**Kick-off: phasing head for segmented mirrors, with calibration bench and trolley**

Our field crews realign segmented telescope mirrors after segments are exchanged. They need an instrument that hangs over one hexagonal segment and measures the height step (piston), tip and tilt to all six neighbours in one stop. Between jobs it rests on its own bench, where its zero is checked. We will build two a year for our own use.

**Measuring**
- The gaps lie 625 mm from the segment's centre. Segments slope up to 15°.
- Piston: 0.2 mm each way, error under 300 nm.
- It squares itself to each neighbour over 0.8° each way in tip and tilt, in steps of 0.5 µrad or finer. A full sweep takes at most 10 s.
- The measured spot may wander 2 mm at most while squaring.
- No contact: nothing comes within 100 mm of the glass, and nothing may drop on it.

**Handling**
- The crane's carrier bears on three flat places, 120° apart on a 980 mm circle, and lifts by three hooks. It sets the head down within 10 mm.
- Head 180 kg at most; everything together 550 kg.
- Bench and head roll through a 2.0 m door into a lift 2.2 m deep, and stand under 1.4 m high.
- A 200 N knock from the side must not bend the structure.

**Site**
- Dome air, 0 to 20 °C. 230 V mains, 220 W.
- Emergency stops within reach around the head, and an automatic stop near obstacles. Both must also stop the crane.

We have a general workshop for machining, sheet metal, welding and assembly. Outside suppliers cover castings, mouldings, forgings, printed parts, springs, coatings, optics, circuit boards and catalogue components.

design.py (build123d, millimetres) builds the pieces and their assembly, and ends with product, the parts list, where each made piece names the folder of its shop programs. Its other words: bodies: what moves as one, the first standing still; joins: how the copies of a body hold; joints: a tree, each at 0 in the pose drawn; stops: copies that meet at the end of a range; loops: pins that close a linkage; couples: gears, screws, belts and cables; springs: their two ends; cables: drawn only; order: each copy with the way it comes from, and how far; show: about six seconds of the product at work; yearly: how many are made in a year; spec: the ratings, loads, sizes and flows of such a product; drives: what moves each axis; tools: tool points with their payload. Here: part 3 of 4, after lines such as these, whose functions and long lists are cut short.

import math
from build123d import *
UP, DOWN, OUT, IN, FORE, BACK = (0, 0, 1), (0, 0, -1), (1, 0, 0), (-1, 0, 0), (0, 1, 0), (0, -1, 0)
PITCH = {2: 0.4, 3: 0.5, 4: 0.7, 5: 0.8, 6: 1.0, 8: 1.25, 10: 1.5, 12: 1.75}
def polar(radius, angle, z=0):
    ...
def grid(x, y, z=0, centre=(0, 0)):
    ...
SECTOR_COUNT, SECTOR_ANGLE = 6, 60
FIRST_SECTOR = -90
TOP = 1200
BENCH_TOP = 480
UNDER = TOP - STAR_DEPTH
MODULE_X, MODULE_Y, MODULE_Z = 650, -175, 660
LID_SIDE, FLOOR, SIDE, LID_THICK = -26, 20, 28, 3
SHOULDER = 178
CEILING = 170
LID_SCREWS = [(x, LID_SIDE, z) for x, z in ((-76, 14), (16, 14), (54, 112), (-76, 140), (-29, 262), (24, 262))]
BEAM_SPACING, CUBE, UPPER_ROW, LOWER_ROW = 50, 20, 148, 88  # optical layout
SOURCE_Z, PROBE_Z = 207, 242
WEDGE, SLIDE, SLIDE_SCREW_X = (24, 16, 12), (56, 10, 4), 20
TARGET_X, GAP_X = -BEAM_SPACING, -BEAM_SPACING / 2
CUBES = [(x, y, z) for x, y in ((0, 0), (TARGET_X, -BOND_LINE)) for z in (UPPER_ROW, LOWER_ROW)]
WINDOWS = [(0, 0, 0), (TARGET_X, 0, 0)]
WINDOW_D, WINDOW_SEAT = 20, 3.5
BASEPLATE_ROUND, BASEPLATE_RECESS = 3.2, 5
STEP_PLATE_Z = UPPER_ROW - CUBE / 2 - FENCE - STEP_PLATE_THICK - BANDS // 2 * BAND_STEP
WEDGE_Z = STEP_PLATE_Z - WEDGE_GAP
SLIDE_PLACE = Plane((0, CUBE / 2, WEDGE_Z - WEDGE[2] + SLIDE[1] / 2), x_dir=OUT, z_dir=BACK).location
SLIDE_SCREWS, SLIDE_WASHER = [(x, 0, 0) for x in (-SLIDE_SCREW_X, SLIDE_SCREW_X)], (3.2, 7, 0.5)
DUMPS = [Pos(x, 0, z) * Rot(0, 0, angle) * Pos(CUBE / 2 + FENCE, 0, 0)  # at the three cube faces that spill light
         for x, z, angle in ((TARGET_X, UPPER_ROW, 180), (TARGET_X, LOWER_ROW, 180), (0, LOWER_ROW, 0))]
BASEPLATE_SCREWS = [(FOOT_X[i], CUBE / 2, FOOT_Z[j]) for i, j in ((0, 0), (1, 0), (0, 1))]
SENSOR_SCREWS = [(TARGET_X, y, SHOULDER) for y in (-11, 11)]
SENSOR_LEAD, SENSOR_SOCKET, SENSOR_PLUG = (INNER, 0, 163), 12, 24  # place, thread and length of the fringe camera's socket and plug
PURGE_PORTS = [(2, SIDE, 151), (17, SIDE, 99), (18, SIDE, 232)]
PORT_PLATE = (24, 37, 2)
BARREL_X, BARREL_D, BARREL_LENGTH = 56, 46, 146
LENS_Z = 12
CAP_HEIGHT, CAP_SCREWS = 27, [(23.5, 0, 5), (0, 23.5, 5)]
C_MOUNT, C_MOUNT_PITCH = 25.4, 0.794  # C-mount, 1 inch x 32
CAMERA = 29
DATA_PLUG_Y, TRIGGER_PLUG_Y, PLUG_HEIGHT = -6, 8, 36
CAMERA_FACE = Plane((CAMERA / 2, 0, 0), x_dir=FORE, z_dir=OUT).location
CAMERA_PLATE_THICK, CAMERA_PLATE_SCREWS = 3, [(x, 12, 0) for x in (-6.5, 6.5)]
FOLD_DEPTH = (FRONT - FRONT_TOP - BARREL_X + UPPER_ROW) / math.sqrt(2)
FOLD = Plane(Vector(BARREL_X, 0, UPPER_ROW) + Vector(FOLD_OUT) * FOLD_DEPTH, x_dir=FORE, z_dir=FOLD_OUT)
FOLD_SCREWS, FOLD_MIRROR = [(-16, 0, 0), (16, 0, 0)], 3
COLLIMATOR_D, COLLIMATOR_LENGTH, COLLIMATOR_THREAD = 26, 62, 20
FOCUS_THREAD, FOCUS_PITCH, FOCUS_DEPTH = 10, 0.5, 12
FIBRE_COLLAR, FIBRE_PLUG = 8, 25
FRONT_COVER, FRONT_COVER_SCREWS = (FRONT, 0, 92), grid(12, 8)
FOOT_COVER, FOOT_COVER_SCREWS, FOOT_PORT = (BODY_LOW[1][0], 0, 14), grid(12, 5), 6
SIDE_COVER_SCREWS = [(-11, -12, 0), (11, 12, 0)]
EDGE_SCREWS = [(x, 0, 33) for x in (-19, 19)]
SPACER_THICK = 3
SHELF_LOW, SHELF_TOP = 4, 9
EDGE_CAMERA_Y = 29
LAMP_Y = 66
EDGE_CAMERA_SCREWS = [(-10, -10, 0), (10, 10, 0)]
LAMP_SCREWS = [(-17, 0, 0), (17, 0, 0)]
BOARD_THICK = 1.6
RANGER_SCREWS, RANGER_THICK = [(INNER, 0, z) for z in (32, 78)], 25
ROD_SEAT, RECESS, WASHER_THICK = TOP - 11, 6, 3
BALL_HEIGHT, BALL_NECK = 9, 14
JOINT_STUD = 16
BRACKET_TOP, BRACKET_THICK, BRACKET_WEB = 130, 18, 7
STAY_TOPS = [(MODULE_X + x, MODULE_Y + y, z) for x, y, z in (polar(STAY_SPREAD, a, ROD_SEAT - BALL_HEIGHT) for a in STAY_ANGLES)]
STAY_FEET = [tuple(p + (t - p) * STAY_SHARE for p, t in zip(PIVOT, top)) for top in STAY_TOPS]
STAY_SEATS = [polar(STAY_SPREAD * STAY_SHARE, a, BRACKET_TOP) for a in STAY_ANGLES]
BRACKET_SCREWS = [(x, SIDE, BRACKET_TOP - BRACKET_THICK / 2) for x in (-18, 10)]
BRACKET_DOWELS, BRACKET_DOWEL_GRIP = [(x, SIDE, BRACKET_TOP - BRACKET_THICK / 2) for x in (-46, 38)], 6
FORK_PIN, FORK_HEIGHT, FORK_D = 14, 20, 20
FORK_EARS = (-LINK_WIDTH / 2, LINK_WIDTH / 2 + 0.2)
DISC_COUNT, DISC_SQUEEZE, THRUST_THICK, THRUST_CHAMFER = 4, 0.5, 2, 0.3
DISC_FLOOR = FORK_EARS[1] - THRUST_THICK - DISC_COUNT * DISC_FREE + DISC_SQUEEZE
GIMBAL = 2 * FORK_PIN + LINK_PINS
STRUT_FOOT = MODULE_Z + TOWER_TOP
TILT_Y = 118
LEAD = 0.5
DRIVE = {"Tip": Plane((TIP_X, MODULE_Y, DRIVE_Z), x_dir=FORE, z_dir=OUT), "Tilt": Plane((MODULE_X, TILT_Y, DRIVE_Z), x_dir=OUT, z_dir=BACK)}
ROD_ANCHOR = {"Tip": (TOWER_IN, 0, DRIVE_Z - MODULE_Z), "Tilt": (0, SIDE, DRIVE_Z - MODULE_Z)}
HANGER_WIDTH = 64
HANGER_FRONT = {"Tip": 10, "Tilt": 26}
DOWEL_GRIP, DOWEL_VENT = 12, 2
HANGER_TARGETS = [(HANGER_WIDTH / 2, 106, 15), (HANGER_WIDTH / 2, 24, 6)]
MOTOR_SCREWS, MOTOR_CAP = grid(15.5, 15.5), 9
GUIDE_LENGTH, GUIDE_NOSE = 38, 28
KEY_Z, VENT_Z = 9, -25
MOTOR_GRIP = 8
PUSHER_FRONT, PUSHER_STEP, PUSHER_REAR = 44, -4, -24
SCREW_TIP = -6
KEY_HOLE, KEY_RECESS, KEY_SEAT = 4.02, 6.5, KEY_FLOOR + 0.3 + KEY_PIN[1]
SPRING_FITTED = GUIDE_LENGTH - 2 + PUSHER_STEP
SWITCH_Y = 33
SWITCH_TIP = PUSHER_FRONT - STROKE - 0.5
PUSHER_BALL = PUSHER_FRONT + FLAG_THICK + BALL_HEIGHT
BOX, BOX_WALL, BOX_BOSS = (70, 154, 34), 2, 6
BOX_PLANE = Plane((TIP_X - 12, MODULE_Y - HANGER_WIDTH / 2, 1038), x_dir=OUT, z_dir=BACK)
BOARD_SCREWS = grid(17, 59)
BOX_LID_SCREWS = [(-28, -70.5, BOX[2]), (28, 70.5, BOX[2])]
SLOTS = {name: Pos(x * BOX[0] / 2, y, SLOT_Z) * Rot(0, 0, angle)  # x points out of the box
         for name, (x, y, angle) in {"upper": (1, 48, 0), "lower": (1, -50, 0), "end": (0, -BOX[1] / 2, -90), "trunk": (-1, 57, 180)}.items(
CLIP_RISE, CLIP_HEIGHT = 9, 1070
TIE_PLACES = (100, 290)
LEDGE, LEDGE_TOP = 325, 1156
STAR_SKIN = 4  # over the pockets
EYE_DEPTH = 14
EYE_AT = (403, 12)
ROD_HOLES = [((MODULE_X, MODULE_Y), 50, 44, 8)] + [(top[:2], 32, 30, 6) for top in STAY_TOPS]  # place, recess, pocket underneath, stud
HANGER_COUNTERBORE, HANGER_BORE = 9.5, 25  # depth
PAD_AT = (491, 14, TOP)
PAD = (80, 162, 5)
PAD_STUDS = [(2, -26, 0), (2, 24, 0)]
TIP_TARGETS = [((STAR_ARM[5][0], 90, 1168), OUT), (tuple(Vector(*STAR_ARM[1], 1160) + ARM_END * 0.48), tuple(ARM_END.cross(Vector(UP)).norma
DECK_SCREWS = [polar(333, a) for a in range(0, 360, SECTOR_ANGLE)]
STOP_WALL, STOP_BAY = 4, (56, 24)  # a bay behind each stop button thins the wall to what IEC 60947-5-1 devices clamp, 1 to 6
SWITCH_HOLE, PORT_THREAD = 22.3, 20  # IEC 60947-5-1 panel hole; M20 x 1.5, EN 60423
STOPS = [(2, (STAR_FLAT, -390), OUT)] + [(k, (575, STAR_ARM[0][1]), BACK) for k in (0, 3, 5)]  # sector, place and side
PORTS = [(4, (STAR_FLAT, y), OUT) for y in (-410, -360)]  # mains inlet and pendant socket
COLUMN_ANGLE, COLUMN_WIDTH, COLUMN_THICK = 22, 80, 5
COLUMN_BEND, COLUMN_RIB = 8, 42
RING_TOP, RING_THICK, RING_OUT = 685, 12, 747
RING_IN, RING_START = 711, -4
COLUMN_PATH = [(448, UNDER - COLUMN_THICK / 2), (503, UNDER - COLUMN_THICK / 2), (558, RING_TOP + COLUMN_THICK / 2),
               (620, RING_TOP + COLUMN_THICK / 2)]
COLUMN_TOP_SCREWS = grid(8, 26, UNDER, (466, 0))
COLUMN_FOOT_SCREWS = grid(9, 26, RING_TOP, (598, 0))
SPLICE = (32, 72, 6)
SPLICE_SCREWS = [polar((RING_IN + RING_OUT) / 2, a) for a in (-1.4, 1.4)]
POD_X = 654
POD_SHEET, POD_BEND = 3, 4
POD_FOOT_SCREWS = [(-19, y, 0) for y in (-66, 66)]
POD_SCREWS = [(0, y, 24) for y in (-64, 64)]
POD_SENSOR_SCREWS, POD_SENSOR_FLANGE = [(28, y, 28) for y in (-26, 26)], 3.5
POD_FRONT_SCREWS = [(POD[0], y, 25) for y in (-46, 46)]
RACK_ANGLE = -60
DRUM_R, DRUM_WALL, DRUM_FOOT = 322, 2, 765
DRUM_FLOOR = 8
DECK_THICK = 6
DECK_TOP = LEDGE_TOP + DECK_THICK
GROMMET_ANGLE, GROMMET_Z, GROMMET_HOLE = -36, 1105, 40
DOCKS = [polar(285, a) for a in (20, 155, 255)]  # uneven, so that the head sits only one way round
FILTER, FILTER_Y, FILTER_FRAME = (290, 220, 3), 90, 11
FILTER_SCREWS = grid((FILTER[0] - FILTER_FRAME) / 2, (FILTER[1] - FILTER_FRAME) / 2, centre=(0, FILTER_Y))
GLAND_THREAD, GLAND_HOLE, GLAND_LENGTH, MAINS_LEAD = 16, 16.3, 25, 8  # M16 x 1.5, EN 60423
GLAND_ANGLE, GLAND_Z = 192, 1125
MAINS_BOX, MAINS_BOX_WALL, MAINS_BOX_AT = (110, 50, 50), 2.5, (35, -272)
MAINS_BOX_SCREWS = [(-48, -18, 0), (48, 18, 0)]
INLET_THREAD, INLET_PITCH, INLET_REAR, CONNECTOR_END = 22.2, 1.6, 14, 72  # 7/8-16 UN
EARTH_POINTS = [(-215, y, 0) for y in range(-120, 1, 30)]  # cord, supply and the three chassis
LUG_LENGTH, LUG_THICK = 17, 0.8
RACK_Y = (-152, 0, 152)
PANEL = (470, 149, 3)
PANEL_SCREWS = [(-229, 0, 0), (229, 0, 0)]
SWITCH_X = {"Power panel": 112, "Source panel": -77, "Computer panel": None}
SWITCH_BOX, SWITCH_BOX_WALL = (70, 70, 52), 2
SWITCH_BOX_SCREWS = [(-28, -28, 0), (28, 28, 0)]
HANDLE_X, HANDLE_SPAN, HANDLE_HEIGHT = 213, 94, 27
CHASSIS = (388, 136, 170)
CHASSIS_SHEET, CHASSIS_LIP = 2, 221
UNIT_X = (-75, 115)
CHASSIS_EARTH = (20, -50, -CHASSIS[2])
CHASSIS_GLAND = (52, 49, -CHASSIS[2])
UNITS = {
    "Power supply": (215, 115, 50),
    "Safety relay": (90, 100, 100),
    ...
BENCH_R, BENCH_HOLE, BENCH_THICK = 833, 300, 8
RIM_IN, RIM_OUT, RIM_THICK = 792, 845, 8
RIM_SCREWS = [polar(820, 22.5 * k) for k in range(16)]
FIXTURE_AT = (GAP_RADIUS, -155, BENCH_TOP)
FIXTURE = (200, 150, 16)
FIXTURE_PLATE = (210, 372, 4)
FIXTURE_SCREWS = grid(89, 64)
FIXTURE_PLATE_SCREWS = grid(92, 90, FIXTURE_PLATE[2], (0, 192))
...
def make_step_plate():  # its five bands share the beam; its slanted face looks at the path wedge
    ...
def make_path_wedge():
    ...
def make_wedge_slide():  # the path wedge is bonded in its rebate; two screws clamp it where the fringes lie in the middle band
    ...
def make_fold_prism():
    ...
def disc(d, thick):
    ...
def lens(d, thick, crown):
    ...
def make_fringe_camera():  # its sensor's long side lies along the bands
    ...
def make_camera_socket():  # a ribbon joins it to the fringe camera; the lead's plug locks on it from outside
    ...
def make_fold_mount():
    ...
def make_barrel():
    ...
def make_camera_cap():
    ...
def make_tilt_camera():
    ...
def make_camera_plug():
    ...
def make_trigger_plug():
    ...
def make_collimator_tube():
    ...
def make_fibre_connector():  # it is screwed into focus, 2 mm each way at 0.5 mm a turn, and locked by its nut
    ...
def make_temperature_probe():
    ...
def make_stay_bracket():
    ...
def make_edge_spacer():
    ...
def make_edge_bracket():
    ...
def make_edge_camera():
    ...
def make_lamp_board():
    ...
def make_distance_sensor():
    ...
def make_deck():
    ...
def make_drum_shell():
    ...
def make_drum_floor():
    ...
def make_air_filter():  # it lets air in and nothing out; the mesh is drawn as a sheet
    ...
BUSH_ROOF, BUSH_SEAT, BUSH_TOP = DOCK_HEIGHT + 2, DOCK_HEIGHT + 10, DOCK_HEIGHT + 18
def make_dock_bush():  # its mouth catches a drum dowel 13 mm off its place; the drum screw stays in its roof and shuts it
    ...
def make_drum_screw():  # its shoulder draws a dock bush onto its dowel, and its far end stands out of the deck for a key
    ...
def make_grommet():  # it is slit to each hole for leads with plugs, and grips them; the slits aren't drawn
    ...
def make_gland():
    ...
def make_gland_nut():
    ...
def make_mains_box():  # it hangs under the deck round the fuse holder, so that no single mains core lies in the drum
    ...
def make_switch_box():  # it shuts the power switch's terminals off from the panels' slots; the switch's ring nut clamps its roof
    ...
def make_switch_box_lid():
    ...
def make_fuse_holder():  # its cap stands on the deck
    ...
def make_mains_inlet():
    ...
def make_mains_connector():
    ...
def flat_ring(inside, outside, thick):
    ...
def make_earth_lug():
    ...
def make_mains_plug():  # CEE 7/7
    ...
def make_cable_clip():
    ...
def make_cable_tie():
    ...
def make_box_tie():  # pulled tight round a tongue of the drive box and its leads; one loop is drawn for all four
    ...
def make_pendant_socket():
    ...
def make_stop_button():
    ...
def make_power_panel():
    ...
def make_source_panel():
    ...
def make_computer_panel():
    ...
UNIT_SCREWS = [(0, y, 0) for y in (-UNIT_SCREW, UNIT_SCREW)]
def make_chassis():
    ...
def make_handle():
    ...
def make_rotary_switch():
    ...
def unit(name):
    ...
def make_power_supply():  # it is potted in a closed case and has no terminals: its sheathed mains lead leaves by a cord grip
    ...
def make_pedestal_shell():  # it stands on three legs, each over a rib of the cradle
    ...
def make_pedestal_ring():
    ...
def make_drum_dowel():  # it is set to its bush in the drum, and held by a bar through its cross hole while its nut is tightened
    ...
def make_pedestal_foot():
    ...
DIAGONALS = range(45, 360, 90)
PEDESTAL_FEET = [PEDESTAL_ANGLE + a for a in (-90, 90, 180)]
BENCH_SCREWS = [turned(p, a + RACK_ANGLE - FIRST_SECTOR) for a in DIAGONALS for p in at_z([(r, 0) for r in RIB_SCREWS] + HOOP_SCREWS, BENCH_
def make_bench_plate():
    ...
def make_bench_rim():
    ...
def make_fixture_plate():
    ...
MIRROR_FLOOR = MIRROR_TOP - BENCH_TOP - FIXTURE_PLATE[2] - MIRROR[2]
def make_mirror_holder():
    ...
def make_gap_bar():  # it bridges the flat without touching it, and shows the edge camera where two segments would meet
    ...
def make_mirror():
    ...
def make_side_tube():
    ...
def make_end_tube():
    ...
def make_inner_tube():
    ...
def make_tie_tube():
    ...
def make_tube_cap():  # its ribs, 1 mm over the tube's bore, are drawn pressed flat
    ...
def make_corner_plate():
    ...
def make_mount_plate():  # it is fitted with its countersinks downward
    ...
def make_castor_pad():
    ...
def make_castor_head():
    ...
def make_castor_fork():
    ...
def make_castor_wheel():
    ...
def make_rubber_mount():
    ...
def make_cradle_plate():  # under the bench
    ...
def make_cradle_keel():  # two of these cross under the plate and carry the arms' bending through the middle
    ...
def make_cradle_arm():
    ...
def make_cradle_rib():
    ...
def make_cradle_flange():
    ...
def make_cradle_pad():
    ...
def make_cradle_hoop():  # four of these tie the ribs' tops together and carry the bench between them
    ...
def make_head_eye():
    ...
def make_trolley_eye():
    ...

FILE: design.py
# ---- Standard parts

def fastener(name):
    """A screw, nut, stud or dowel by its standard's name."""
    kind, size = name.split()
    d, length = (float(v) for v in (size.lstrip("M").split("x") + [0])[:2])
    with BuildPart() as part:
        if kind in ("ISO4032", "ISO4035", "ISO7040"):
            across, height = {4: (7, 3.2), 5: (8, 4.7), 6: (10, 5.2), 8: (13, 6.8), 10: (16, 8.4), 12: (18, 10.8)}[d]
            hexagon(across, 0, d / 2 if kind == "ISO4035" else height)
            if kind == "ISO7040":
                spun([(0, height), (0.47 * across, height), (0.4 * across, height + 0.3 * d), (0, height + 0.3 * d)])
            rod(d, 0, 2 * d, Mode.SUBTRACT)
        elif kind in ("ISO2338", "STUD"):
            rod(d, 0, length)
            if kind == "ISO2338":
                chamfer(part.edges().filter_by(GeomType.CIRCLE), 0.1 * d)
        elif kind == "ISO4026":
            rod(d, -length, 0)
        elif kind == "ISO4017":
            rod(d, -length, 0)
            hexagon(16, 0, 6.4)
        else:
            head = {"ISO4762": {2: 3.8, 3: 5.5, 4: 7, 5: 8.5, 6: 10, 8: 13, 10: 16}.get(d), "ISO7380": 1.9 * d, "ISO10642": 2.24 * d,
                    "TAPPING": 5.5}[kind] / 2
            top = {"ISO4762": d, "ISO7380": 0.55 * d, "ISO10642": 0, "TAPPING": 2.4}[kind]
            crown = [(d / 2, -0.62 * d), (head, 0)] if kind == "ISO10642" else [(d / 2, 0), (head, 0),
                    (head, top * (0.9 if kind == "ISO4762" else 0.2)), (head * (0.9 if kind == "ISO4762" else 0.55), top)]
            spun([(0, -length), (0.38 * d, -length), (d / 2, 0.12 * d - length), *crown, (0, top)])
            with BuildSketch(Plane.XY.offset(top)):
                RegularPolygon(0.3 * d if kind != "ISO4762" else 0.4 * d, 6, major_radius=False)
            extrude(amount=-0.35 * d, mode=Mode.SUBTRACT)
    return part.part


# ---- Where the copies stand

SECTORS = [Rot(0, 0, FIRST_SECTOR + SECTOR_ANGLE * k) for k in range(SECTOR_COUNT)]
THIRDS = SECTORS[1::2]
STAR = SECTORS[0]
RACK = Rot(0, 0, RACK_ANGLE)
MODULES = [s * Pos(MODULE_X, MODULE_Y, MODULE_Z) for s in SECTORS]
DRIVES = [s * plane.location for s in SECTORS for plane in DRIVE.values()]
BOXES = [s * BOX_PLANE.location for s in SECTORS]
LINES = [s * Rot(0, 0, COLUMN_ANGLE) for s in SECTORS]
PODS = [line * Pos(POD_X, 0, RING_TOP) for line in LINES]
SPLICES = [s * Rot(0, 0, RING_START) * Pos(0, 0, RING_TOP) for s in THIRDS]
PADS = [s * Pos(*PAD_AT) for s in THIRDS]
FIXTURES = [s * Pos(*FIXTURE_AT) for s in SECTORS]
RACKS = [RACK * Pos(0, y, DECK_TOP) for y in RACK_Y]
UNIT_PLACES = dict(zip(UNITS, [rack * Pos(x, 0, -CHASSIS[2]) for rack in RACKS for x in UNIT_X]))
SWITCH_PLACES = [rack * Pos(x, 0, PANEL[2]) for rack, x in zip(RACKS, SWITCH_X.values()) if x is not None]
STOP_PLACES = [STAR * place for place in on_flanks(STOPS)]
INLET, PENDANT = (STAR * place for place in on_flanks(PORTS))
RING_NUTS = [place * Pos(0, 0, -thick - 5)
             for place, thick in zip(SWITCH_PLACES + STOP_PLACES, [PANEL[2] + SWITCH_BOX_WALL, PANEL[2]] + [STOP_WALL] * len(STOPS))]
SWITCH_BOX_PLACE = SWITCH_PLACES[0] * Pos(0, 0, -PANEL[2])
SWITCH_BOX_LID = SWITCH_BOX_PLACE * Pos(0, 0, -SWITCH_BOX[2]) * Rot(0, 180, 0) * Rot(0, 0, 90)
HALVES = [RACK, RACK * Rot(0, 0, 180)]
CORNERS = [half * Pos(s * CORNER_AT[0], -CORNER_AT[1], TROLLEY_TOP) for half in HALVES for s in (-1, 1)]
CASTORS = [half * Pos(s * CASTOR_X, -OUTER_Y, CASTOR_HEIGHT) * Rot(0, 0, 90 + 90 * s) for half in HALVES for s in (-1, 1)]
ARMS = [RACK * Rot(0, 0, a + 180) * Pos(0, 0, CRADLE_Z) for a in DIAGONALS]
FEET = [STAR * Rot(0, 0, a) * Pos(0, 0, BENCH_TOP) for a in PEDESTAL_FEET]
GROMMETS = [s * Plane(polar(DRUM_R, GROMMET_ANGLE, GROMMET_Z), x_dir=UP, z_dir=polar(1, GROMMET_ANGLE)).location for s in SECTORS]
HERE = Location()
FLIP = Rot(180, 0, 0)
TUBE_Z = TROLLEY_TOP - TUBE / 2
EDGE = Pos(GAP_X, SIDE + SPACER_THICK, 0)
LAMP = EDGE * Pos(0, LAMP_Y, SHELF_LOW) * Rot(0, 180, 0)
CAP = Pos(BARREL_X, 0, SHOULDER + BARREL_LENGTH)
COLLIMATOR = seats([(0, SIDE, SOURCE_Z)], FORE)[0]
PROBE = Plane((0, SIDE, PROBE_Z), x_dir=OUT, z_dir=FORE).location
COVERS = [(FRONT_COVER_PLACE, FRONT_COVER_SCREWS), (FOOT_COVER_PLACE, FOOT_COVER_SCREWS), (SIDE_COVER_PLACE, SIDE_COVER_SCREWS)]
STRUT = Pos(MODULE_X, MODULE_Y, 0)
FORKS = [STRUT * Pos(0, 0, z) * turn for z, turn in ((STRUT_FOOT, HERE), (STRUT_FOOT + GIMBAL, Rot(0, 0, 90) * FLIP),
                                                     (ROD_SEAT - GIMBAL, Rot(0, 0, -90)), (ROD_SEAT, FLIP))]
LINKS = [fork * Pos(0, 0, FORK_PIN) for fork in FORKS[::3]]
ROD_TOPS = [(*place, TOP - RECESS) for place, *_ in ROD_HOLES]
# Each rod with ball joints: (ball, the way its socket opens) at the frame's end, then at the module's
BALL_RODS = {"outer stay": ((STAY_TOPS[0], DOWN), (STAY_FEET[0], UP)), "inner stay": ((STAY_TOPS[1], DOWN), (STAY_FEET[1], UP))}
for name, plane in DRIVE.items():
    BALL_RODS[f"{name.lower()} rod"] = ((tuple(plane.origin + plane.z_dir * PUSHER_BALL), tuple(plane.z_dir)),
                                        (tuple(Vector(MODULE_X, MODULE_Y, MODULE_Z) + Vector(ROD_ANCHOR[name]) - plane.z_dir * BALL_HEIGHT),
                                         tuple(-plane.z_dir)))
SOCKETS = [seats([ball], out, -BALL_HEIGHT)[0] for ends in BALL_RODS.values() for ball, out in ends]
BALLS = [seats([a], tuple((Vector(b) - Vector(a)).normalized()))[0] for (p, _), (q, _) in BALL_RODS.values() for a, b in ((p, q), (q, p))]
RODS = [ball * Pos(0, 0, BALL_NECK) for ball in BALLS[::2]]

STAY_WAY = (Vector(STAY_TOPS[1]) - Vector(STAY_FEET[1])).normalized()
COLUMN_WAY = Vector(COLUMN_PATH[1][0] - COLUMN_PATH[2][0], 0, COLUMN_PATH[1][1] - COLUMN_PATH[2][1]).normalized()
STAY_LINE = Plane(STAY_FEET[1], x_dir=Vector(UP).cross(STAY_WAY), z_dir=STAY_WAY).location
COLUMN_WEB = Plane((COLUMN_PATH[2][0], 0, COLUMN_PATH[2][1]), x_dir=BACK, z_dir=Vector(BACK).cross(COLUMN_WAY)).location
CLIPS = [clip for k, sector in enumerate(SECTORS) for clip in (sector * Plane((MODULE_X - HANGER_WIDTH / 2, TILT_Y, CLIP_HEIGHT), x_dir=BACK,
        z_dir=IN).location, LINES[k - 1] * COLUMN_WEB * Pos(-22, 175, COLUMN_THICK / 2))]
NESTS = [line * COLUMN_WEB * Pos(COLUMN_WIDTH / 2 + COLUMN_BEND + COLUMN_THICK, 322, -27) * Rot(0, 90, 0) for line in LINES]
FLOOR_PLACE = RACK * Pos(0, 0, DRUM_FOOT + DRUM_FLOOR)
FLOOR_EARTHS = [FLOOR_PLACE * Pos(*p) for p in EARTH_POINTS]
CHASSIS_EARTHS = [rack * Pos(*CHASSIS_EARTH) * FLIP * Pos(0, 0, CHASSIS_SHEET) for rack in RACKS]
MAINS_BOX_PLACE = RACK * Pos(*MAINS_BOX_AT, LEDGE_TOP)
GLANDS = [STAR * Plane(polar(DRUM_R, GLAND_ANGLE, GLAND_Z), x_dir=UP, z_dir=polar(1, GLAND_ANGLE)).location,
          RACKS[0] * Pos(*CHASSIS_GLAND) * FLIP * Pos(0, 0, CHASSIS_SHEET)]
GLAND_NUTS = [gland * Pos(0, 0, -thick - 5) for gland, thick in zip(GLANDS, (DRUM_WALL + 0.2, CHASSIS_SHEET))]
POCKET_CLIPS = [SECTORS[k] * Plane((470, y, TOP - STAR_SKIN), x_dir=BACK, z_dir=DOWN).location for k, y in ((3, 82), (3, 106), (1, 106))]
DECK_CLIPS = [RACK * Plane((x, y, LEDGE_TOP), x_dir=across, z_dir=DOWN).location for x, y, across in ((-255, -60, OUT), (-130, -250, FORE))]
JACK_PLACES = [corner * Pos(*JACKS[c % 2]) * Pos(0, 0, PLATE - 46) * FLIP for c, corner in enumerate(CORNERS)]
CRADLE = RACK * Rot(0, 0, DIAGONALS[0]) * Pos(0, 0, CRADLE_Z)
KEELS = [CRADLE * Pos(0, 0, -KEEL[1] / 2) * Rot(0, 0, a) * Plane.XZ.location * Rot(0, 0, 2 * a) for a in (0, 90)]
MAINS_PLUG = RACK * Plane((-190, -1125, 18), z_dir=OUT).location

STANDARD = {
    "Corner bolt": "ISO4017 M10x25",
    "Mount bolt": "ISO4017 M10x30",
    "Mount screw": "ISO10642 M8x25",
    "Jack screw": "ISO4762 M10x45",
    "Bench screw": "ISO10642 M6x16",
    "Rim screw": "ISO10642 M5x16",
    "Earth screw": "ISO4762 M4x8",
    "Earth stud": "STUD M4x8",
    "Earth nut": "ISO4032 M4",
    "Bar screw": "ISO7380 M3x8",
    "Fixture screw": "ISO4762 M5x20",
    "Pedestal screw": "ISO4762 M8x16",
    "Foot bolt": "ISO4762 M6x25",
    "Fixture plate screw": "ISO10642 M4x10",
    "Dowel nut": "ISO7040 M12",
    "Filter screw": "ISO4762 M4x10",
    "Mains box screw": "ISO7380 M4x12",
    "Switch box screw": "ISO7380 M4x8",
    "Deck screw": "ISO4762 M5x16",
    "Panel screw": "ISO7380 M4x8",
    "Handle screw": "ISO4762 M4x12",
    "Unit screw": "ISO4762 M4x8",
    "Pad stud": "STUD M5x16",
    "Pad nut": "ISO7040 M5",
    "Frame target": "ISO7380 M5x8",
    "Hanger target": "ISO7380 M5x8",
    "Column screw": "ISO4762 M6x16",
    "Ring screw": "ISO4762 M6x16",
    "Splice screw": "ISO10642 M5x16",
    "Pod foot screw": "ISO4762 M4x12",
    "Pod screw": "TAPPING 2.9x13",
    "Pod sensor screw": "TAPPING 2.9x9.5",
    "Pod front screw": "TAPPING 2.9x9.5",
    "Hanger screw": "ISO4762 M5x40",
    "Hanger dowel": "ISO2338 4x18",
    "Motor screw": "ISO4762 M3x50",
    "Switch nut": "ISO4035 M8x1",
    "Board screw": "ISO4762 M3x12",
    "Box screw": "TAPPING 2.9x9.5",
    "Gimbal pin": "ISO2338 4x20",
    "Strut nut": "ISO7040 M8",
    "Stay nut": "ISO7040 M6",
    "Stay foot nut": "ISO7040 M6",
    "Lid screw": "ISO7380 M3x8",
    "Baseplate screw": "ISO4762 M3x12",
    "Slide screw": "ISO4762 M3x10",
    "Fringe camera screw": "ISO4762 M2x12",
    "Fold screw": "ISO4762 M3x8",
    "Cap screw": "ISO4026 M3x3",
    "Cover screw": "ISO4762 M2x6",
    "Purge screw": "ISO7380 M4x6",
    "Camera plate screw": "ISO7380 M3x6",
    "Focus nut": "ISO4035 M10x0.5",
    "Bracket screw": "ISO4762 M4x20",
    "Bracket dowel": "ISO2338 4x12",
    "Edge screw": "ISO4762 M3x16",
    "Edge camera screw": "ISO4762 M2x8",
    "Lamp screw": "ISO4762 M3x6",
    "Ranger screw": "ISO4762 M3x30",
}


def each(piece, frames, places=(HERE,)):
    return [frame * place * piece for frame in frames for place in places]


def standard(name, frames, places):
    return each(fastener(STANDARD[name]), frames, places)


if __name__ == "__main__":
    assembly = Compound(children=[
        STAR * Pos(0, 0, UNDER) * make_star_frame(),  # Star frame-1
        *standard("Frame target", SECTORS, [seats([p], out)[0] for p, out in TIP_TARGETS]),  # Frame target
        *each(make_pad(), PADS),  # Pad
        *standard("Pad stud", PADS, seats(at_z(PAD_STUDS, PAD[2]), DOWN)),  # Pad stud
        *standard("Pad nut", PADS, seats(PAD_STUDS, DOWN, STAR_SKIN)),  # Pad nut
        *[Pos((s * Pos(*EYE_AT, TOP - EYE_DEPTH)).position) * Rot(0, 0, 80) * eye for eye in [make_head_eye()] for s in THIRDS],  # Head eye
        *each(make_stop_button(), STOP_PLACES),  # Stop button
        INLET * make_mains_inlet(),  # Mains inlet-1
        INLET * make_mains_connector(),  # Mains connector-1
        PENDANT * make_pendant_socket(),  # Pendant socket-1
        *each(make_column(), LINES, [Pos(0, 0, RING_TOP)]),  # Column
        *standard("Column screw", LINES, seats(COLUMN_TOP_SCREWS, DOWN, COLUMN_THICK)),  # Column screw
        *each(make_target_nest(), NESTS),  # Target nest
        *each(make_ring_segment(), THIRDS, [Pos(0, 0, RING_TOP - RING_THICK)]),  # Ring segment
        *standard("Ring screw", LINES, seats(COLUMN_FOOT_SCREWS, UP, COLUMN_THICK)),  # Ring screw
        *each(make_ring_splice(), SPLICES),  # Ring splice
        *standard("Splice screw", SPLICES, seats(SPLICE_SCREWS, UP, SPLICE[2])),  # Splice screw
        *each(make_pod_bracket(), PODS),  # Pod bracket
        *standard("Pod foot screw", PODS, seats(POD_FOOT_SCREWS, UP, POD_SHEET)),  # Pod foot screw
        *each(make_pod(), PODS),  # Pod
        *standard("Pod screw", PODS, seats(POD_SCREWS, IN, POD_SHEET)),  # Pod screw
        *standard("Pod front screw", PODS, seats(POD_FRONT_SCREWS, OUT)),  # Pod front screw
        *each(make_clearance_sensor(), PODS),  # Clearance sensor
        *standard("Pod sensor screw", PODS, seats(POD_SENSOR_SCREWS, DOWN, POD_SENSOR_FLANGE)),  # Pod sensor screw

        *each(make_housing(), MODULES),  # Housing
        *each(make_lid(), MODULES, [Plane.XZ.offset(-LID_SIDE).location]),  # Lid
        *standard("Lid screw", MODULES, seats(LID_SCREWS, BACK, LID_THICK)),  # Lid screw
        *each(make_baseplate(), MODULES),  # Baseplate
        *standard("Baseplate screw", MODULES, seats(BASEPLATE_SCREWS, BACK, -BASEPLATE_RECESS)),  # Baseplate screw
        *standard("Purge screw", MODULES, seats(PURGE_PORTS, FORE)),  # Purge screw
        *each(make_splitter_cube(), MODULES, [Pos(*p) for p in CUBES]),  # Splitter cube
        *each(make_double_prism(), MODULES, [Pos(GAP_X, 0, UPPER_ROW)]),  # Double prism
        *each(make_step_plate(), MODULES, [Pos(0, 0, STEP_PLATE_Z)]),  # Step plate
        *each(make_path_wedge(), MODULES, [Pos(0, 0, WEDGE_Z)]),  # Path wedge
        *each(make_wedge_slide(), MODULES, [SLIDE_PLACE]),  # Wedge slide
        *each(flat_ring(*SLIDE_WASHER), MODULES, [SLIDE_PLACE * p for p in seats(SLIDE_SCREWS, UP, SLIDE[2])]),  # Slide washer
        *standard("Slide screw", MODULES, [SLIDE_PLACE * p for p in seats(SLIDE_SCREWS, UP, SLIDE[2] + SLIDE_WASHER[2])]),  # Slide screw
        *each(make_fold_prism(), MODULES, [Pos(0, 0, SOURCE_Z)]),  # Fold prism
        *each(make_beam_dump(), MODULES, DUMPS),  # Beam dump
        *each(disc(WINDOW_D, 3), MODULES, seats(WINDOWS, DOWN, -WINDOW_SEAT)),  # Exit window
        *each(make_fringe_camera(), MODULES, [Pos(TARGET_X, 0, CEILING)]),  # Fringe camera
        *standard("Fringe camera screw", MODULES, seats(SENSOR_SCREWS)),  # Fringe camera screw
        *each(make_camera_socket(), MODULES, seats([SENSOR_LEAD], IN)),  # Camera socket
        *each(make_fold_mount(), MODULES, [FOLD.location]),  # Fold mount
        *each(disc(16, FOLD_MIRROR), MODULES, [FOLD.offset(-FOLD_DEPTH).location]),  # Fold mirror
        *standard("Fold screw", MODULES, [FOLD.location * p for p in seats(FOLD_SCREWS, UP, 3)]),  # Fold screw
        *each(make_front_cover(), MODULES, [FRONT_COVER_PLACE]),  # Front cover
        *each(make_foot_cover(), MODULES, [FOOT_COVER_PLACE]),  # Foot cover
        *each(make_side_cover(), MODULES, [SIDE_COVER_PLACE]),  # Side cover
        *standard("Cover screw", MODULES, [place * p for place, points in COVERS for p in seats(points, UP, 2)]),  # Cover screw
        *each(make_barrel(), MODULES, [Pos(BARREL_X, 0, SHOULDER)]),  # Barrel
        *each(lens(25.4, 4, 2), MODULES, [Pos(BARREL_X, 0, SHOULDER + LENS_Z)]),  # Barrel lens
        *each(make_camera_cap(), MODULES, [CAP]),  # Camera cap
        *standard("Cap screw", MODULES, [CAP * seats([p], tuple(Vector(p[:2]).normalized()), -0.03)[0] for p in CAP_SCREWS]),  # Cap screw
        *each(make_tilt_camera(), MODULES, [CAP * Pos(0, 0, CAP_HEIGHT)]),  # Tilt camera
        *each(make_camera_plug(), MODULES, [CAP * Pos(0, DATA_PLUG_Y, CAP_HEIGHT + CAMERA)]),  # Camera plug
        *each(make_trigger_plug(), MODULES, [CAP * Pos(0, TRIGGER_PLUG_Y, CAP_HEIGHT + CAMERA)]),  # Trigger plug
        *each(make_camera_plate(), MODULES, [CAP * Pos(0, 0, CAP_HEIGHT) * CAMERA_FACE]),  # Camera plate
        *standard("Camera plate screw", MODULES, [CAP * Pos(0, 0, CAP_HEIGHT) * CAMERA_FACE * p for p in seats(CAMERA_PLATE_SCREWS, UP, CAMERA_PLATE_THICK)]),  # Camera plate screw
        *each(make_collimator_tube(), MODULES, [COLLIMATOR]),  # Collimator tube
        *each(lens(15, 3, 1.5), MODULES, [COLLIMATOR * Pos(0, 0, -1) * FLIP]),  # Collimator lens
        *each(make_fibre_connector(), MODULES, [COLLIMATOR * Pos(0, 0, COLLIMATOR_LENGTH)]),  # Fibre connector
        *standard("Focus nut", MODULES, [COLLIMATOR * Pos(0, 0, COLLIMATOR_LENGTH)]),  # Focus nut
        *each(make_port_plate(), MODULES, [PROBE]),  # Port plate
        *each(make_temperature_probe(), MODULES, [PROBE * Pos(0, 0, PORT_PLATE[2])]),  # Temperature probe
        *each(make_stay_bracket(), MODULES),  # Stay bracket
        *standard("Bracket screw", MODULES, seats(BRACKET_SCREWS, FORE, 13)),  # Bracket screw
        *standard("Bracket dowel", MODULES, seats(BRACKET_DOWELS, FORE, -BRACKET_DOWEL_GRIP)),  # Bracket dowel
        *each(make_edge_spacer(), MODULES, [EDGE * Plane.XZ.location]),  # Edge spacer
        *each(make_edge_bracket(), MODULES, [EDGE]),  # Edge bracket
        *standard("Edge screw", MODULES, [EDGE * p for p in seats(EDGE_SCREWS, FORE, 6)]),  # Edge screw
        *each(make_edge_camera(), MODULES, [EDGE * Pos(0, EDGE_CAMERA_Y, SHELF_TOP)]),  # Edge camera
        *standard("Edge camera screw", MODULES, [EDGE * Pos(0, EDGE_CAMERA_Y, SHELF_LOW) * p for p in seats(EDGE_CAMERA_SCREWS, DOWN)]),  # Edge camera screw
        *each(make_lamp_board(), MODULES, [LAMP]),  # Lamp board
        *standard("Lamp screw", MODULES, [LAMP * p for p in seats(LAMP_SCREWS, UP, BOARD_THICK)]),  # Lamp screw
        *each(make_distance_sensor(), MODULES),  # Distance sensor
        *standard("Ranger screw", MODULES, seats(RANGER_SCREWS, IN, RANGER_THICK)),  # Ranger screw

        *each(make_strut(), SECTORS, [STRUT * Pos(0, 0, STRUT_FOOT + GIMBAL)]),  # Strut
        *each(make_gimbal_fork(), SECTORS, FORKS),  # Gimbal fork
        *each(make_gimbal_link(), SECTORS, LINKS),  # Gimbal link
        *each(make_gimbal_spring(), SECTORS, [fork * seats([(0, DISC_FLOOR, FORK_PIN)], FORE)[0] for fork in FORKS]),  # Gimbal spring
        *each(make_thrust_washer(), SECTORS, [fork * seats([(0, FORK_EARS[1], FORK_PIN)], FORE, -THRUST_THICK)[0] for fork in FORKS]),  # Thrust washer
        *standard("Gimbal pin", SECTORS, [fork * seats([(0, -FORK_D / 2, FORK_PIN)], FORE)[0] for fork in FORKS]),  # Gimbal pin
        *each(make_strut_washer(), SECTORS, seats(ROD_TOPS[:1])),  # Strut washer
        *standard("Strut nut", SECTORS, seats(ROD_TOPS[:1], UP, WASHER_THICK)),  # Strut nut
        *each(make_stay(), SECTORS, RODS[:2]),  # Stay
        *each(make_tip_rod(), SECTORS, RODS[2:3]),  # Tip rod
        *each(make_tilt_rod(), SECTORS, RODS[3:]),  # Tilt rod
        *each(make_joint_socket(), SECTORS, SOCKETS),  # Joint socket
        *each(make_joint_ball(), SECTORS, BALLS),  # Joint ball
        *each(make_stay_washer(), SECTORS, seats(ROD_TOPS[1:])),  # Stay washer
        *standard("Stay nut", SECTORS, seats(ROD_TOPS[1:], UP, WASHER_THICK)),  # Stay nut
        *standard("Stay foot nut", MODULES, seats(STAY_SEATS, DOWN, BRACKET_WEB)),  # Stay foot nut

        *each(make_tip_hanger(), DRIVES[::2]),  # Tip hanger
        *each(make_tilt_hanger(), DRIVES[1::2]),  # Tilt hanger
        *standard("Hanger screw", SECTORS, seats(at_z(STAR_HANGER_SCREWS, TOP - HANGER_BORE))),  # Hanger screw
        *standard("Hanger dowel", SECTORS, seats(STAR_DOWELS, UP, -DOWEL_GRIP)),  # Hanger dowel
        *standard("Hanger target", DRIVES[1::2], seats(HANGER_TARGETS, OUT)),  # Hanger target
        *each(make_guide(), DRIVES),  # Guide
        *each(make_pusher(), DRIVES),  # Pusher
        *each(make_key_pin(), DRIVES, seats([(0, KEY_SEAT, KEY_Z)], FORE)),  # Key pin
        *each(make_preload_spring(), DRIVES, [Pos(0, 0, PUSHER_STEP - SPRING_FITTED)]),  # Preload spring
        *each(make_motor(), DRIVES, [Pos(0, 0, -GUIDE_LENGTH)]),  # Motor
        *each(make_lead_screw(), DRIVES, [Pos(0, 0, -GUIDE_LENGTH)]),  # Lead screw
        *standard("Motor screw", DRIVES, seats(MOTOR_SCREWS, UP, MOTOR_GRIP)),  # Motor screw
        *each(make_flag(), DRIVES, [Pos(0, 0, PUSHER_FRONT)]),  # Flag
        *each(make_home_switch(), DRIVES, [Pos(0, SWITCH_Y, SWITCH_TIP)]),  # Home switch
        *standard("Switch nut", SECTORS, [DRIVE[name].location * Pos(0, SWITCH_Y, HANGER_FRONT[name]) for name in DRIVE]),  # Switch nut
        *each(make_drive_box(), BOXES),  # Drive box
        *each(make_drive_board(), BOXES, [Pos(0, 0, BOX_BOSS)]),  # Drive board
        *standard("Board screw", BOXES, seats(BOARD_SCREWS, UP, BOX_BOSS + BOARD_THICK)),  # Board screw
        *each(make_box_lid(), BOXES, [Pos(0, 0, BOX[2])]),  # Box lid
        *standard("Box screw", BOXES, seats(BOX_LID_SCREWS, UP, BOX_WALL)),  # Box screw
        *each(make_box_tie(), BOXES, SLOTS.values()),  # Box tie
        *each(make_cable_clip(), CLIPS + POCKET_CLIPS + DECK_CLIPS),  # Cable clip
        *each(make_cable_tie(), SECTORS, [STAY_LINE * Pos(0, 0, z) for z in TIE_PLACES]),  # Cable tie

        RACK * Pos(0, 0, LEDGE_TOP) * make_deck(),  # Deck-1
        *each(flat_ring(5.3, 10, LUG_THICK), [STAR], seats(DECK_SCREWS, UP, DECK_TOP)),  # Deck washer
        *standard("Deck screw", [STAR], seats(DECK_SCREWS, UP, DECK_TOP + LUG_THICK)),  # Deck screw
        STAR * Pos(0, 0, DRUM_FOOT + DRUM_FLOOR) * make_drum_shell(),  # Drum shell-1
        RACK * Pos(0, 0, DRUM_FOOT) * make_drum_floor(),  # Drum floor-1
        *each(make_dock_bush(), [RACK], seats(DOCKS, UP, DRUM_FOOT)),  # Dock bush
        *each(make_drum_dowel(), [RACK], seats(DOCKS, UP, DRUM_FOOT)),  # Drum dowel
        *standard("Dowel nut", [RACK], seats(at_z(DOCKS, DRUM_FOOT), DOWN, PEDESTAL_PLATE)),  # Dowel nut
        *each(make_drum_screw(), [RACK], seats(DOCKS, UP, DRUM_FOOT + BUSH_SEAT)),  # Drum screw
        FLOOR_PLACE * make_air_filter(),  # Air filter-1
        *standard("Filter screw", [FLOOR_PLACE], seats(FILTER_SCREWS, UP, FILTER[2])),  # Filter screw
        *each(make_grommet(), GROMMETS),  # Grommet
        *each(make_gland(), GLANDS),  # Gland
        *each(make_gland_nut(), GLAND_NUTS),  # Gland nut
        MAINS_BOX_PLACE * make_mains_box(),  # Mains box-1
        *standard("Mains box screw", [MAINS_BOX_PLACE], seats(MAINS_BOX_SCREWS, UP, DECK_THICK)),  # Mains box screw
        MAINS_BOX_PLACE * Pos(0, 0, DECK_THICK) * make_fuse_holder(),  # Fuse holder-1
        *each(flat_ring(4.3, 8, LUG_THICK), CHASSIS_EARTHS + FLOOR_EARTHS),  # Earth washer
        *each(make_earth_lug(), CHASSIS_EARTHS + FLOOR_EARTHS, [Pos(0, 0, LUG_THICK)]),  # Earth lug
        *standard("Earth screw", FLOOR_EARTHS, [Pos(0, 0, 2 * LUG_THICK)]),  # Earth screw
        *standard("Earth stud", CHASSIS_EARTHS, [Pos(0, 0, -CHASSIS_SHEET)]),  # Earth stud
        *standard("Earth nut", CHASSIS_EARTHS, [Pos(0, 0, 2 * LUG_THICK)]),  # Earth nut
        MAINS_PLUG * make_mains_plug(),  # Mains plug-1
        RACKS[0] * make_power_panel(),  # Power panel-1
        RACKS[1] * make_source_panel(),  # Source panel-1
        RACKS[2] * make_computer_panel(),  # Computer panel-1
        *standard("Panel screw", RACKS, seats(PANEL_SCREWS, UP, PANEL[2])),  # Panel screw
        *each(make_chassis(), RACKS),  # Chassis
        *each(make_handle(), RACKS, [Pos(x, 0, PANEL[2]) for x in (-HANDLE_X, HANDLE_X)]),  # Handle
        *standard("Handle screw", RACKS, seats(grid(HANDLE_X, HANDLE_SPAN / 2), DOWN, CHASSIS_SHEET)),  # Handle screw
        *each(make_rotary_switch(), SWITCH_PLACES, [Rot(0, 0, -25)]),  # Rotary switch
        *each(flat_ring(22, 29, 5), RING_NUTS),  # Ring nut
        SWITCH_BOX_PLACE * make_switch_box(),  # Switch box-1
        SWITCH_BOX_LID * make_switch_box_lid(),  # Switch box lid-1
        *standard("Switch box screw", [SWITCH_BOX_LID], seats(SWITCH_BOX_SCREWS, UP, SWITCH_BOX_WALL)),  # Switch box screw
        UNIT_PLACES["Power supply"] * make_power_supply(),  # Power supply-1
        UNIT_PLACES["Safety relay"] * unit("Safety relay"),  # Safety relay-1
        UNIT_PLACES["Light source"] * unit("Light source"),  # Light source-1
        UNIT_PLACES["Fibre splitter"] * unit("Fibre splitter"),  # Fibre splitter-1
        UNIT_PLACES["Computer"] * unit("Computer"),  # Computer-1
        UNIT_PLACES["Camera hub"] * unit("Camera hub"),  # Camera hub-1
        *standard("Unit screw", UNIT_PLACES.values(), seats(UNIT_SCREWS, DOWN, CHASSIS_SHEET)),  # Unit screw

        STAR * Rot(0, 0, PEDESTAL_ANGLE) * Pos(0, 0, BENCH_TOP + PEDESTAL_PLATE) * make_pedestal_shell(),  # Pedestal shell-1
        RACK * Pos(0, 0, DRUM_FOOT - PEDESTAL_PLATE) * make_pedestal_ring(),  # Pedestal ring-1
        *each(make_pedestal_foot(), FEET),  # Pedestal foot
        *standard("Pedestal screw", FEET, seats(PEDESTAL_SCREWS, UP, PEDESTAL_PLATE)),  # Pedestal screw
        *standard("Foot bolt", FEET, seats(FOOT_BOLTS, UP, PEDESTAL_PLATE)),  # Foot bolt
        STAR * Pos(0, 0, BENCH_TOP - BENCH_THICK) * make_bench_plate(),  # Bench plate-1
        *standard("Bench screw", [STAR], seats(at_z(BENCH_SCREWS, BENCH_TOP))),  # Bench screw
        STAR * Pos(0, 0, BENCH_TOP) * make_bench_rim(),  # Bench rim-1
        *standard("Rim screw", [STAR], seats(RIM_SCREWS, UP, BENCH_TOP + RIM_THICK)),  # Rim screw
        *each(make_fixture_plate(), FIXTURES),  # Fixture plate
        *standard("Fixture plate screw", FIXTURES, seats(FIXTURE_PLATE_SCREWS)),  # Fixture plate screw
        *each(make_mirror_holder(), FIXTURES, [Pos(0, 0, FIXTURE_PLATE[2])]),  # Mirror holder
        *each(make_mirror(), FIXTURES, [Pos(MIRROR_SHIFT, 0, FIXTURE_PLATE[2] + MIRROR_FLOOR)]),  # Mirror
        *each(make_gap_bar(), FIXTURES, [Pos(0, 0, FIXTURE_PLATE[2] + FIXTURE[2])]),  # Gap bar
        *standard("Bar screw", FIXTURES, seats(GAP_BAR_SCREWS, UP, FIXTURE_PLATE[2] + FIXTURE[2] + GAP_BAR[2])),  # Bar screw
        *standard("Fixture screw", FIXTURES, seats(FIXTURE_SCREWS, UP, FIXTURE_PLATE[2] + FIXTURE[2] - 7)),  # Fixture screw

        CRADLE * make_cradle_plate(),  # Cradle plate-1
        *each(make_cradle_keel(), KEELS),  # Cradle keel
        *each(make_cradle_arm(), ARMS),  # Cradle arm
        *each(make_cradle_rib(), ARMS, [Pos(0, 0, ARM_THICK) * Plane.XZ.location]),  # Cradle rib
        *each(make_cradle_hoop(), ARMS, [Pos(0, 0, ARM_THICK + RIB_HEIGHT - HOOP / 2)]),  # Cradle hoop
        *each(make_cradle_flange(), ARMS, [Pos(0, 0, ARM_THICK + RIB_HEIGHT)]),  # Cradle flange
        *each(make_cradle_pad(), ARMS, seats(at_z(HOOP_SCREWS, ARM_THICK + RIB_HEIGHT))),  # Cradle pad
        *each(make_trolley_eye(), ARMS, [Pos(ARM_EYE, 0, ARM_THICK) * Rot(0, 0, 90)]),  # Trolley eye
        *each(make_rubber_mount(), ARMS, [Pos(MOUNT_R, 0, -MOUNT_HEIGHT)]),  # Rubber mount
        *standard("Mount screw", ARMS, [Pos(MOUNT_R, 0, -MOUNT_HEIGHT) * p for p in seats(MOUNT_SCREWS, DOWN, PLATE)]),  # Mount screw
        *standard("Mount bolt", ARMS, [Pos(MOUNT_R, 0, ARM_THICK) * p for p in seats(MOUNT_BOLTS)]),  # Mount bolt
        *each(make_corner_plate(), CORNERS),  # Corner plate
        *standard("Jack screw", JACK_PLACES, [HERE]),  # Jack screw
        *each(make_mount_plate(), CORNERS, [Pos(0, 0, 2 * PLATE) * Rot(0, 180, 0)]),  # Mount plate
        *each(flat_ring(10.5, 20, 2), CORNERS, seats(CORNER_BOLTS, UP, 2 * PLATE)),  # Corner washer
        *standard("Corner bolt", CORNERS, seats(CORNER_BOLTS, UP, 2 * PLATE + 2)),  # Corner bolt
        *each(make_side_tube(), HALVES, [Pos(0, -OUTER_Y, TUBE_Z)]),  # Side tube
        *each(make_inner_tube(), HALVES, [Pos(0, -INNER_Y, TUBE_Z)]),  # Inner tube
        *each(make_end_tube(), HALVES, [Pos(-CROSS_X, 0, TUBE_Z) * Rot(0, 0, 90)]),  # End tube
        *each(make_tie_tube(), HALVES, [Pos(x, -(OUTER_Y + INNER_Y) / 2, TUBE_Z) * Rot(0, 0, 90) for x in (-TIE_X, TIE_X)]),  # Tie tube
        *each(make_tube_cap(), HALVES, [Pos(s * TUBES["Side tube"] / 2, -OUTER_Y, TUBE_Z) * Rot(0, 90 * s, 0) for s in (-1, 1)]),  # Tube cap
        *each(make_castor_pad(), CASTORS),  # Castor pad
        *each(make_castor_head(), CASTORS),  # Castor head
        *each(make_castor_fork(), CASTORS),  # Castor fork
        *each(make_castor_wheel(), CASTORS, seats([(TRAIL, 0, WHEEL_D / 2 - CASTOR_HEIGHT)], FORE)),  # Castor wheel
    ])


# ---- The product

ALU = "aluminium 6061-T6"
ALU_SHEET = "aluminium 5052-H32"
STEEL = "mild steel S235"
BRASS = "brass C360"
ROD_STEEL = "alloy steel 42CrMo4"  # bar as sold quenched and tempered, brass-plated
GREY = "#606364 paint"
WHITE = "#ecebe8 paint"
DRUM_GREY = "#47525a paint"
BRIGHT = "aluminium"
BLACK, SLATE, RED, GOLD = (f"{colour} anodised aluminium" for colour in ("#232527", "#404345", "#c4523c", "#c2ab7c"))
MADE = {
    "Star frame": (ALU, GREY),
    "Pad": (ALU, WHITE),
    "Strut washer": (ALU, BLACK),
    "Stay washer": (ALU, BLACK),
    "Column": (ALU_SHEET, GREY),
    "Ring segment": (ALU, SLATE),
    "Ring splice": (ALU, SLATE),
    "Pod bracket": (ALU_SHEET, GOLD),
    "Pod": ("PA12", "#303234 plastic"),
    "Housing": (ALU, RED),
    "Lid": (ALU, RED),
    "Baseplate": ("titanium grade 2", "steel"),
    "Fold mount": (ALU, RED),
    "Front cover": (ALU, RED),
    "Side cover": (ALU, BRIGHT),
    "Barrel": (ALU, RED),
    "Camera cap": (ALU, SLATE),
    "Collimator tube": (ALU, BLACK),
    "Stay bracket": (ALU, SLATE),
    "Edge spacer": (ALU, BRIGHT),
    "Edge bracket": (ALU, BLACK),
    "Lamp board": ("FR4", "black plastic"),
    "Strut": (BRASS, "brass"),
    "Gimbal fork": (BRASS, "brass"),
    "Gimbal link": ("phosphor bronze", "bronze"),
    "Stay": (BRASS, "brass"),
    "Tip rod": (ROD_STEEL, "brass"),
    "Tilt rod": (ROD_STEEL, "brass"),
    "Tip hanger": (ALU, GREY),
    "Tilt hanger": (ALU, GREY),
    "Guide": (ALU, BLACK),
    "Pusher": ("phosphor bronze", "bronze"),
    "Preload spring": ("stainless steel 304", "stainless steel"),
    "Flag": ("spring steel", "blackened steel"),
    "Drive box": ("PA12", "#303234 plastic"),
    "Box lid": ("PA12", "#303234 plastic"),
    "Drive board": ("FR4", "green plastic"),
    "Deck": (ALU_SHEET, DRUM_GREY),
    "Drum shell": (ALU_SHEET, DRUM_GREY),
    "Drum floor": (ALU_SHEET, DRUM_GREY),
    "Power panel": (ALU, BRIGHT),
    "Source panel": (ALU, BRIGHT),
    "Computer panel": (ALU, BRIGHT),
    "Chassis": (ALU_SHEET, BRIGHT),
    **{f"Pedestal {name}": (ALU_SHEET, "#232527 paint") for name in ("shell", "ring", "foot")},
    "Bench plate": (ALU, "#52656f paint"),
    "Bench rim": (ALU, BRIGHT),
    "Fixture plate": (ALU, BRIGHT),
    "Mirror holder": (ALU, BLACK),
    "Gap bar": (ALU, BRIGHT),
    "Cradle plate": (STEEL, WHITE),
    "Cradle keel": (STEEL, WHITE),
    "Cradle arm": (STEEL, WHITE),
    "Cradle rib": (STEEL, WHITE),
    "Corner plate": (STEEL, WHITE),
    "Mount plate": (STEEL, WHITE),
    "Castor pad": (STEEL, WHITE),
    **{name: (STEEL, WHITE) for name in TUBES},
    "Cradle hoop": (STEEL, WHITE),
    "Drum dowel": ("stainless steel 303", "stainless steel"),
    "Drum screw": ("stainless steel 303", "stainless steel"),
    "Dock bush": (ALU, DRUM_GREY),
    "Camera plate": (ALU, BLACK),
    "Cradle flange": (STEEL, WHITE),
    "Cradle pad": (STEEL, WHITE),
    "Wedge slide": ("titanium grade 2", "steel"),
    "Thrust washer": ("stainless steel 303", "stainless steel"),
    "Foot cover": (ALU, RED),
    "Port plate": (ALU, BLACK),
}


def thread(male, d, start, end, pitch=None):
    return {"male": male, "d": d, "pitch": pitch or PITCH[d], "from": list(start), "to": list(end)}


def axial(male, d, z0, z1, pitch=None, points=((0, 0),)):
    return [thread(male, d, (p[0], p[1], z0), (p[0], p[1], z1), pitch) for p in points]


def bought(name, finish, grams, threads=(), material=None):
    return {"bought": name, "finish": finish, "grams": grams, **({"threads": list(threads)} if threads else {}),
            **({"material": material} if material else {})}


def optic(name, grams, finish="clear"):
    return bought(name, finish, grams, material="glass")


JOINT = "preloaded axial ball joint, ball 10, studs M6 with hexagon socket and M4"
STEPPER = "NEMA 17 stepper motor 0.9 deg, 1 A, 0.3 N m, with M6 x 0.5 lead screw shaft"
CASTOR = "swivel castor 100 mm with polyurethane wheel and total brake, 300 kg, stem M12 x 25"
TILT_CAMERA = "C-mount USB camera 29 x 29, 5 V 2 W, with locking plugs for data and trigger"
UNIT_THREADS = axial(False, 4, 0, 8, points=UNIT_SCREWS)
BOUGHT = {
    "Head eye": bought("swivel hoist ring M10, 400 kg", "#d8301e paint", 75, axial(True, 10, 0, -17)),
    "Trolley eye": bought("swivel hoist ring M12, 1000 kg", "#c8281e paint", 350, axial(True, 12, 0, 1 - ARM_THICK)),
    "Target nest": bought("bonded nest 30 x 42 for a 12.7 mm tracker ball", "steel", 40),
    "Clearance sensor": bought("time-of-flight proximity sensor 24 V 1 W", "black plastic", 35),
    "Splitter cube": optic("beam splitter cube 20 mm, N-BK7, 50:50 at 830 nm, deviation under 1 arcmin, in sets of four matched within 0.02", 20),
    "Double prism": optic("cemented direct-vision double prism 20 x 20 x 24 +-0.02, N-SF57 on N-LASF41, joint at 50.2 deg, coated for 830 nm", 40),
    "Step plate": optic("compensation plate 20 x 20 x 15.7 +-0.02, N-SF10, wedge 10 deg, five bands of 2 in steps of 0.28, coated for 830 nm", 19),
    "Path wedge": optic("wedge prism 24 x 16 x 12 +-0.02, N-SF10, 10 deg, coated for 830 nm", 14),
    "Fold prism": optic("right-angle prism 20 mm", 10),
    "Beam dump": optic("coated black glass wedge 16 x 20, 10.6 deg", 3, "black paint"),
    "Exit window": optic("coated window 20 x 3, in pairs matched within 0.02", 2.4),
    "Fold mirror": optic("flat mirror 16 x 3", 1.5, "chrome"),
    "Barrel lens": optic("achromat 25.4, f 175", 7),
    "Collimator lens": optic("achromat 15, f 60", 2),
    "Mirror": optic("flat mirror 140 x 124 x 10, lambda/10", 435, "chrome"),
    "Fringe camera": bought("board camera 28 x 28, monochrome sensor 14.1 x 10.3 with pixels of 3.45 microns, USB 5 V 3 W", "black plastic", 15,
                            axial(False, 2, 0, -5, points=[(0, y) for _, y, _ in SENSOR_SCREWS])),
    "Camera socket": bought("USB 3 bulkhead socket M12 x 1 with a ribbon tail and its locking plug", "black plastic", 12,
                            axial(True, SENSOR_SOCKET, 0, -8, 1)),
    "Tilt camera": bought(TILT_CAMERA, "#d0402c paint", 55, axial(False, C_MOUNT, 0, 6, C_MOUNT_PITCH)
                          + [thread(False, 3, *moved(CAMERA_FACE, [(x, y, 0), (x, y, -4)])) for x, y, _ in CAMERA_PLATE_SCREWS]),
    "Camera plug": bought(TILT_CAMERA, "black plastic", 15),
    "Trigger plug": bought(TILT_CAMERA, "#404345 plastic", 8),
    "Edge camera": bought("USB camera 26 x 26 with M12 lens, 5 V 2 W", "black plastic", 45, axial(False, 2, 0, 5, points=EDGE_CAMERA_SCREWS)),
    "Distance sensor": bought("laser distance sensor for mirrors, 200 mm, 24 V 1.5 W", "black plastic", 110),
    "Fibre connector": bought("angled FC/APC fibre receptacle M10 x 0.5 with its plug", "steel", 14,
                              axial(True, FOCUS_THREAD, FIBRE_COLLAR, -6, FOCUS_PITCH)),
    "Temperature probe": bought("screw-in NTC 10k probe M8 x 1", "steel", 20, axial(True, 8, 0, -8, 1)),
    "Joint socket": bought(JOINT, "brass", 20, axial(True, 6, 0, -JOINT_STUD)),
    "Joint ball": bought(JOINT, "brass", 9, axial(True, 4, BALL_NECK, BALL_NECK + 10)),
    "Gimbal spring": bought("stack of four disc springs DIN 2093 A 8 x 4.2 x 0.4, sorted to 2.4 +-0.05 high", "steel", 0.45, material="spring steel")
                     | {"flexible": True},
    "Key pin": bought("hardened headed dowel pin 4 h6 x 6", "steel", 0.9),
    "Motor": bought(STEPPER, "black paint", 295, axial(False, 3, 0, -5, points=MOTOR_SCREWS)),
    "Lead screw": bought(STEPPER, "steel", 15, axial(True, 6, 2, GUIDE_LENGTH + SCREW_TIP, LEAD)),
    "Home switch": bought("inductive proximity switch M8 x 1, 2 mm, NPN open collector, 24 V 10 mA, with plug", "steel", 25, axial(True, 8, 0, -60, 1)),
    "Grommet": bought("split rubber grommet 40 for seven leads, with strain relief", "black rubber", 15, material="rubber"),
    "Earth washer": bought("serrated lock washer DIN 6798 A 4.3", "steel", 0.2),
    "Deck washer": bought("serrated lock washer DIN 6798 A 5.3", "steel", 0.3),
    "Fuse holder": bought("touch-proof panel fuse holder M12 x 1.5, with fuse 5 x 20 T4A 250 V", "black plastic", 10, axial(True, 12, 0, -DECK_THICK, 1.5)),
    "Mains box": bought("terminal box 110 x 50 x 50 with three cord grips and two M4 inserts, 250 V 10 A", "grey plastic", 110,
                        axial(False, 4, 0, -8, points=MAINS_BOX_SCREWS), "PC V0"),
    "Switch box": bought("rear enclosure 70 x 70 x 52 for a 22 mm switch, IP54, with two cord grips and two M4 inserts, 250 V 10 A", "grey plastic", 60,
                         axial(False, 4, -SWITCH_BOX[2], 8 - SWITCH_BOX[2], points=SWITCH_BOX_SCREWS), "PC V0"),
    "Switch box lid": bought("lid 70 x 70 with gasket for the rear enclosure", "grey plastic", 12, material="PC V0"),
    "Mains inlet": bought("locking mains inlet 7/8 inch, three poles, 250 V 10 A, M20 x 1.5, with a potted lead", "steel", 40,
                          axial(True, PORT_THREAD, 0, -8, 1.5) + axial(True, INLET_THREAD, 5, 18, INLET_PITCH)),
    "Mains connector": bought("locking mains connector 7/8 inch, three poles, 250 V 10 A, moulded on its cord", "black plastic", 45,
                              axial(False, INLET_THREAD, 7, 18, INLET_PITCH)),
    "Air filter": bought("framed stainless air filter 290 x 220, mesh 0.5", "stainless steel", 140),
    "Earth lug": bought("crimp ring lug M4, 1.5 mm2", "steel", 0.8, material="copper"),
    "Mains plug": bought("earthed mains plug CEE 7/7, 250 V 16 A", "black plastic", 55),
    "Cable clip": bought("self-adhesive cable clip 14", "black plastic", 1.5, material="PA6"),
    "Cable tie": bought("cable tie 3.6 x 100", "black plastic", 0.3, material="PA6"),
    "Box tie": bought("cable tie 3.6 x 100", "black plastic", 0.3, material="PA6"),
    "Gland": bought("cable gland M16 x 1.5 with strain relief", "black plastic", 8, axial(True, GLAND_THREAD, 0, -8, 1.5)),
    "Gland nut": bought("gland lock nut M16 x 1.5", "black plastic", 1.5, axial(False, GLAND_THREAD, 0, 5, 1.5)),
    "Pendant socket": bought("circular socket M20 x 1.5, 12 poles", "steel", 45, axial(True, PORT_THREAD, 0, -8, 1.5)),
    "Handle": bought("bow handle 94 x 27, M4", "steel", 38, axial(False, 4, 0, 9, points=[(0, -HANDLE_SPAN / 2), (0, HANDLE_SPAN / 2)])),
    "Rotary switch": bought("rotary switch 22 mm, two poles, 250 V 10 A", "black plastic", 50, axial(True, 22, 0, -15, 1)),
    "Stop button": bought("emergency stop button 22 mm for panels of 1 to 6, two channels, 24 V", "red plastic", 60, axial(True, 22, 0, -15, 1)),
    "Ring nut": bought("ring nut M22 x 1", "black plastic", 3, axial(False, 22, 0, 5, 1)),
    "Power supply": bought("potted fanless power supply IP67, 230 V to 24 V 13 A, with input fuse and sheathed leads", "aluminium", 1900, UNIT_THREADS),
    "Safety relay": bought("configurable two-channel safety relay, 12 inputs, 24 V 8 A contacts, with fused terminals", "yellow plastic", 450, UNIT_THREADS),
    "Light source": bought("superluminescent diode source 830 nm, 20 nm wide, 5 mW, with cooler and isolator, 24 V 15 W", "black paint", 1100, UNIT_THREADS),
    "Fibre splitter": bought("single-mode fibre splitter 1 x 6", "black plastic", 150, UNIT_THREADS),
    "Computer": bought("fanless computer with RS-485 and six trigger outputs, 24 V 45 W", "black paint", 1600, UNIT_THREADS),
    "Camera hub": bought("USB 3 hub, 20 ports, 24 V 50 W", "black paint", 650, UNIT_THREADS),
    "Rubber mount": bought("captive cup mount 130 x 30, steel cups with a rubber core, 250 kg, four M8 and two M10", "black paint", 900,
                           axial(False, 8, 0, MOUNT_BASE_TAP, points=MOUNT_SCREWS)
                           + axial(False, 10, MOUNT_HEIGHT, MOUNT_HEIGHT - MOUNT_TAP, points=MOUNT_BOLTS)),
    "Tube cap": bought("ribbed tube plug 80 x 80", "white plastic", 35, material="HDPE"),
    "Castor head": bought(CASTOR, "zinc steel", 170, axial(True, 12, 0, CASTOR_STEM)),
    "Castor fork": bought(CASTOR, "zinc steel", 520),
    "Castor wheel": bought(CASTOR, "grey plastic", 450),
}
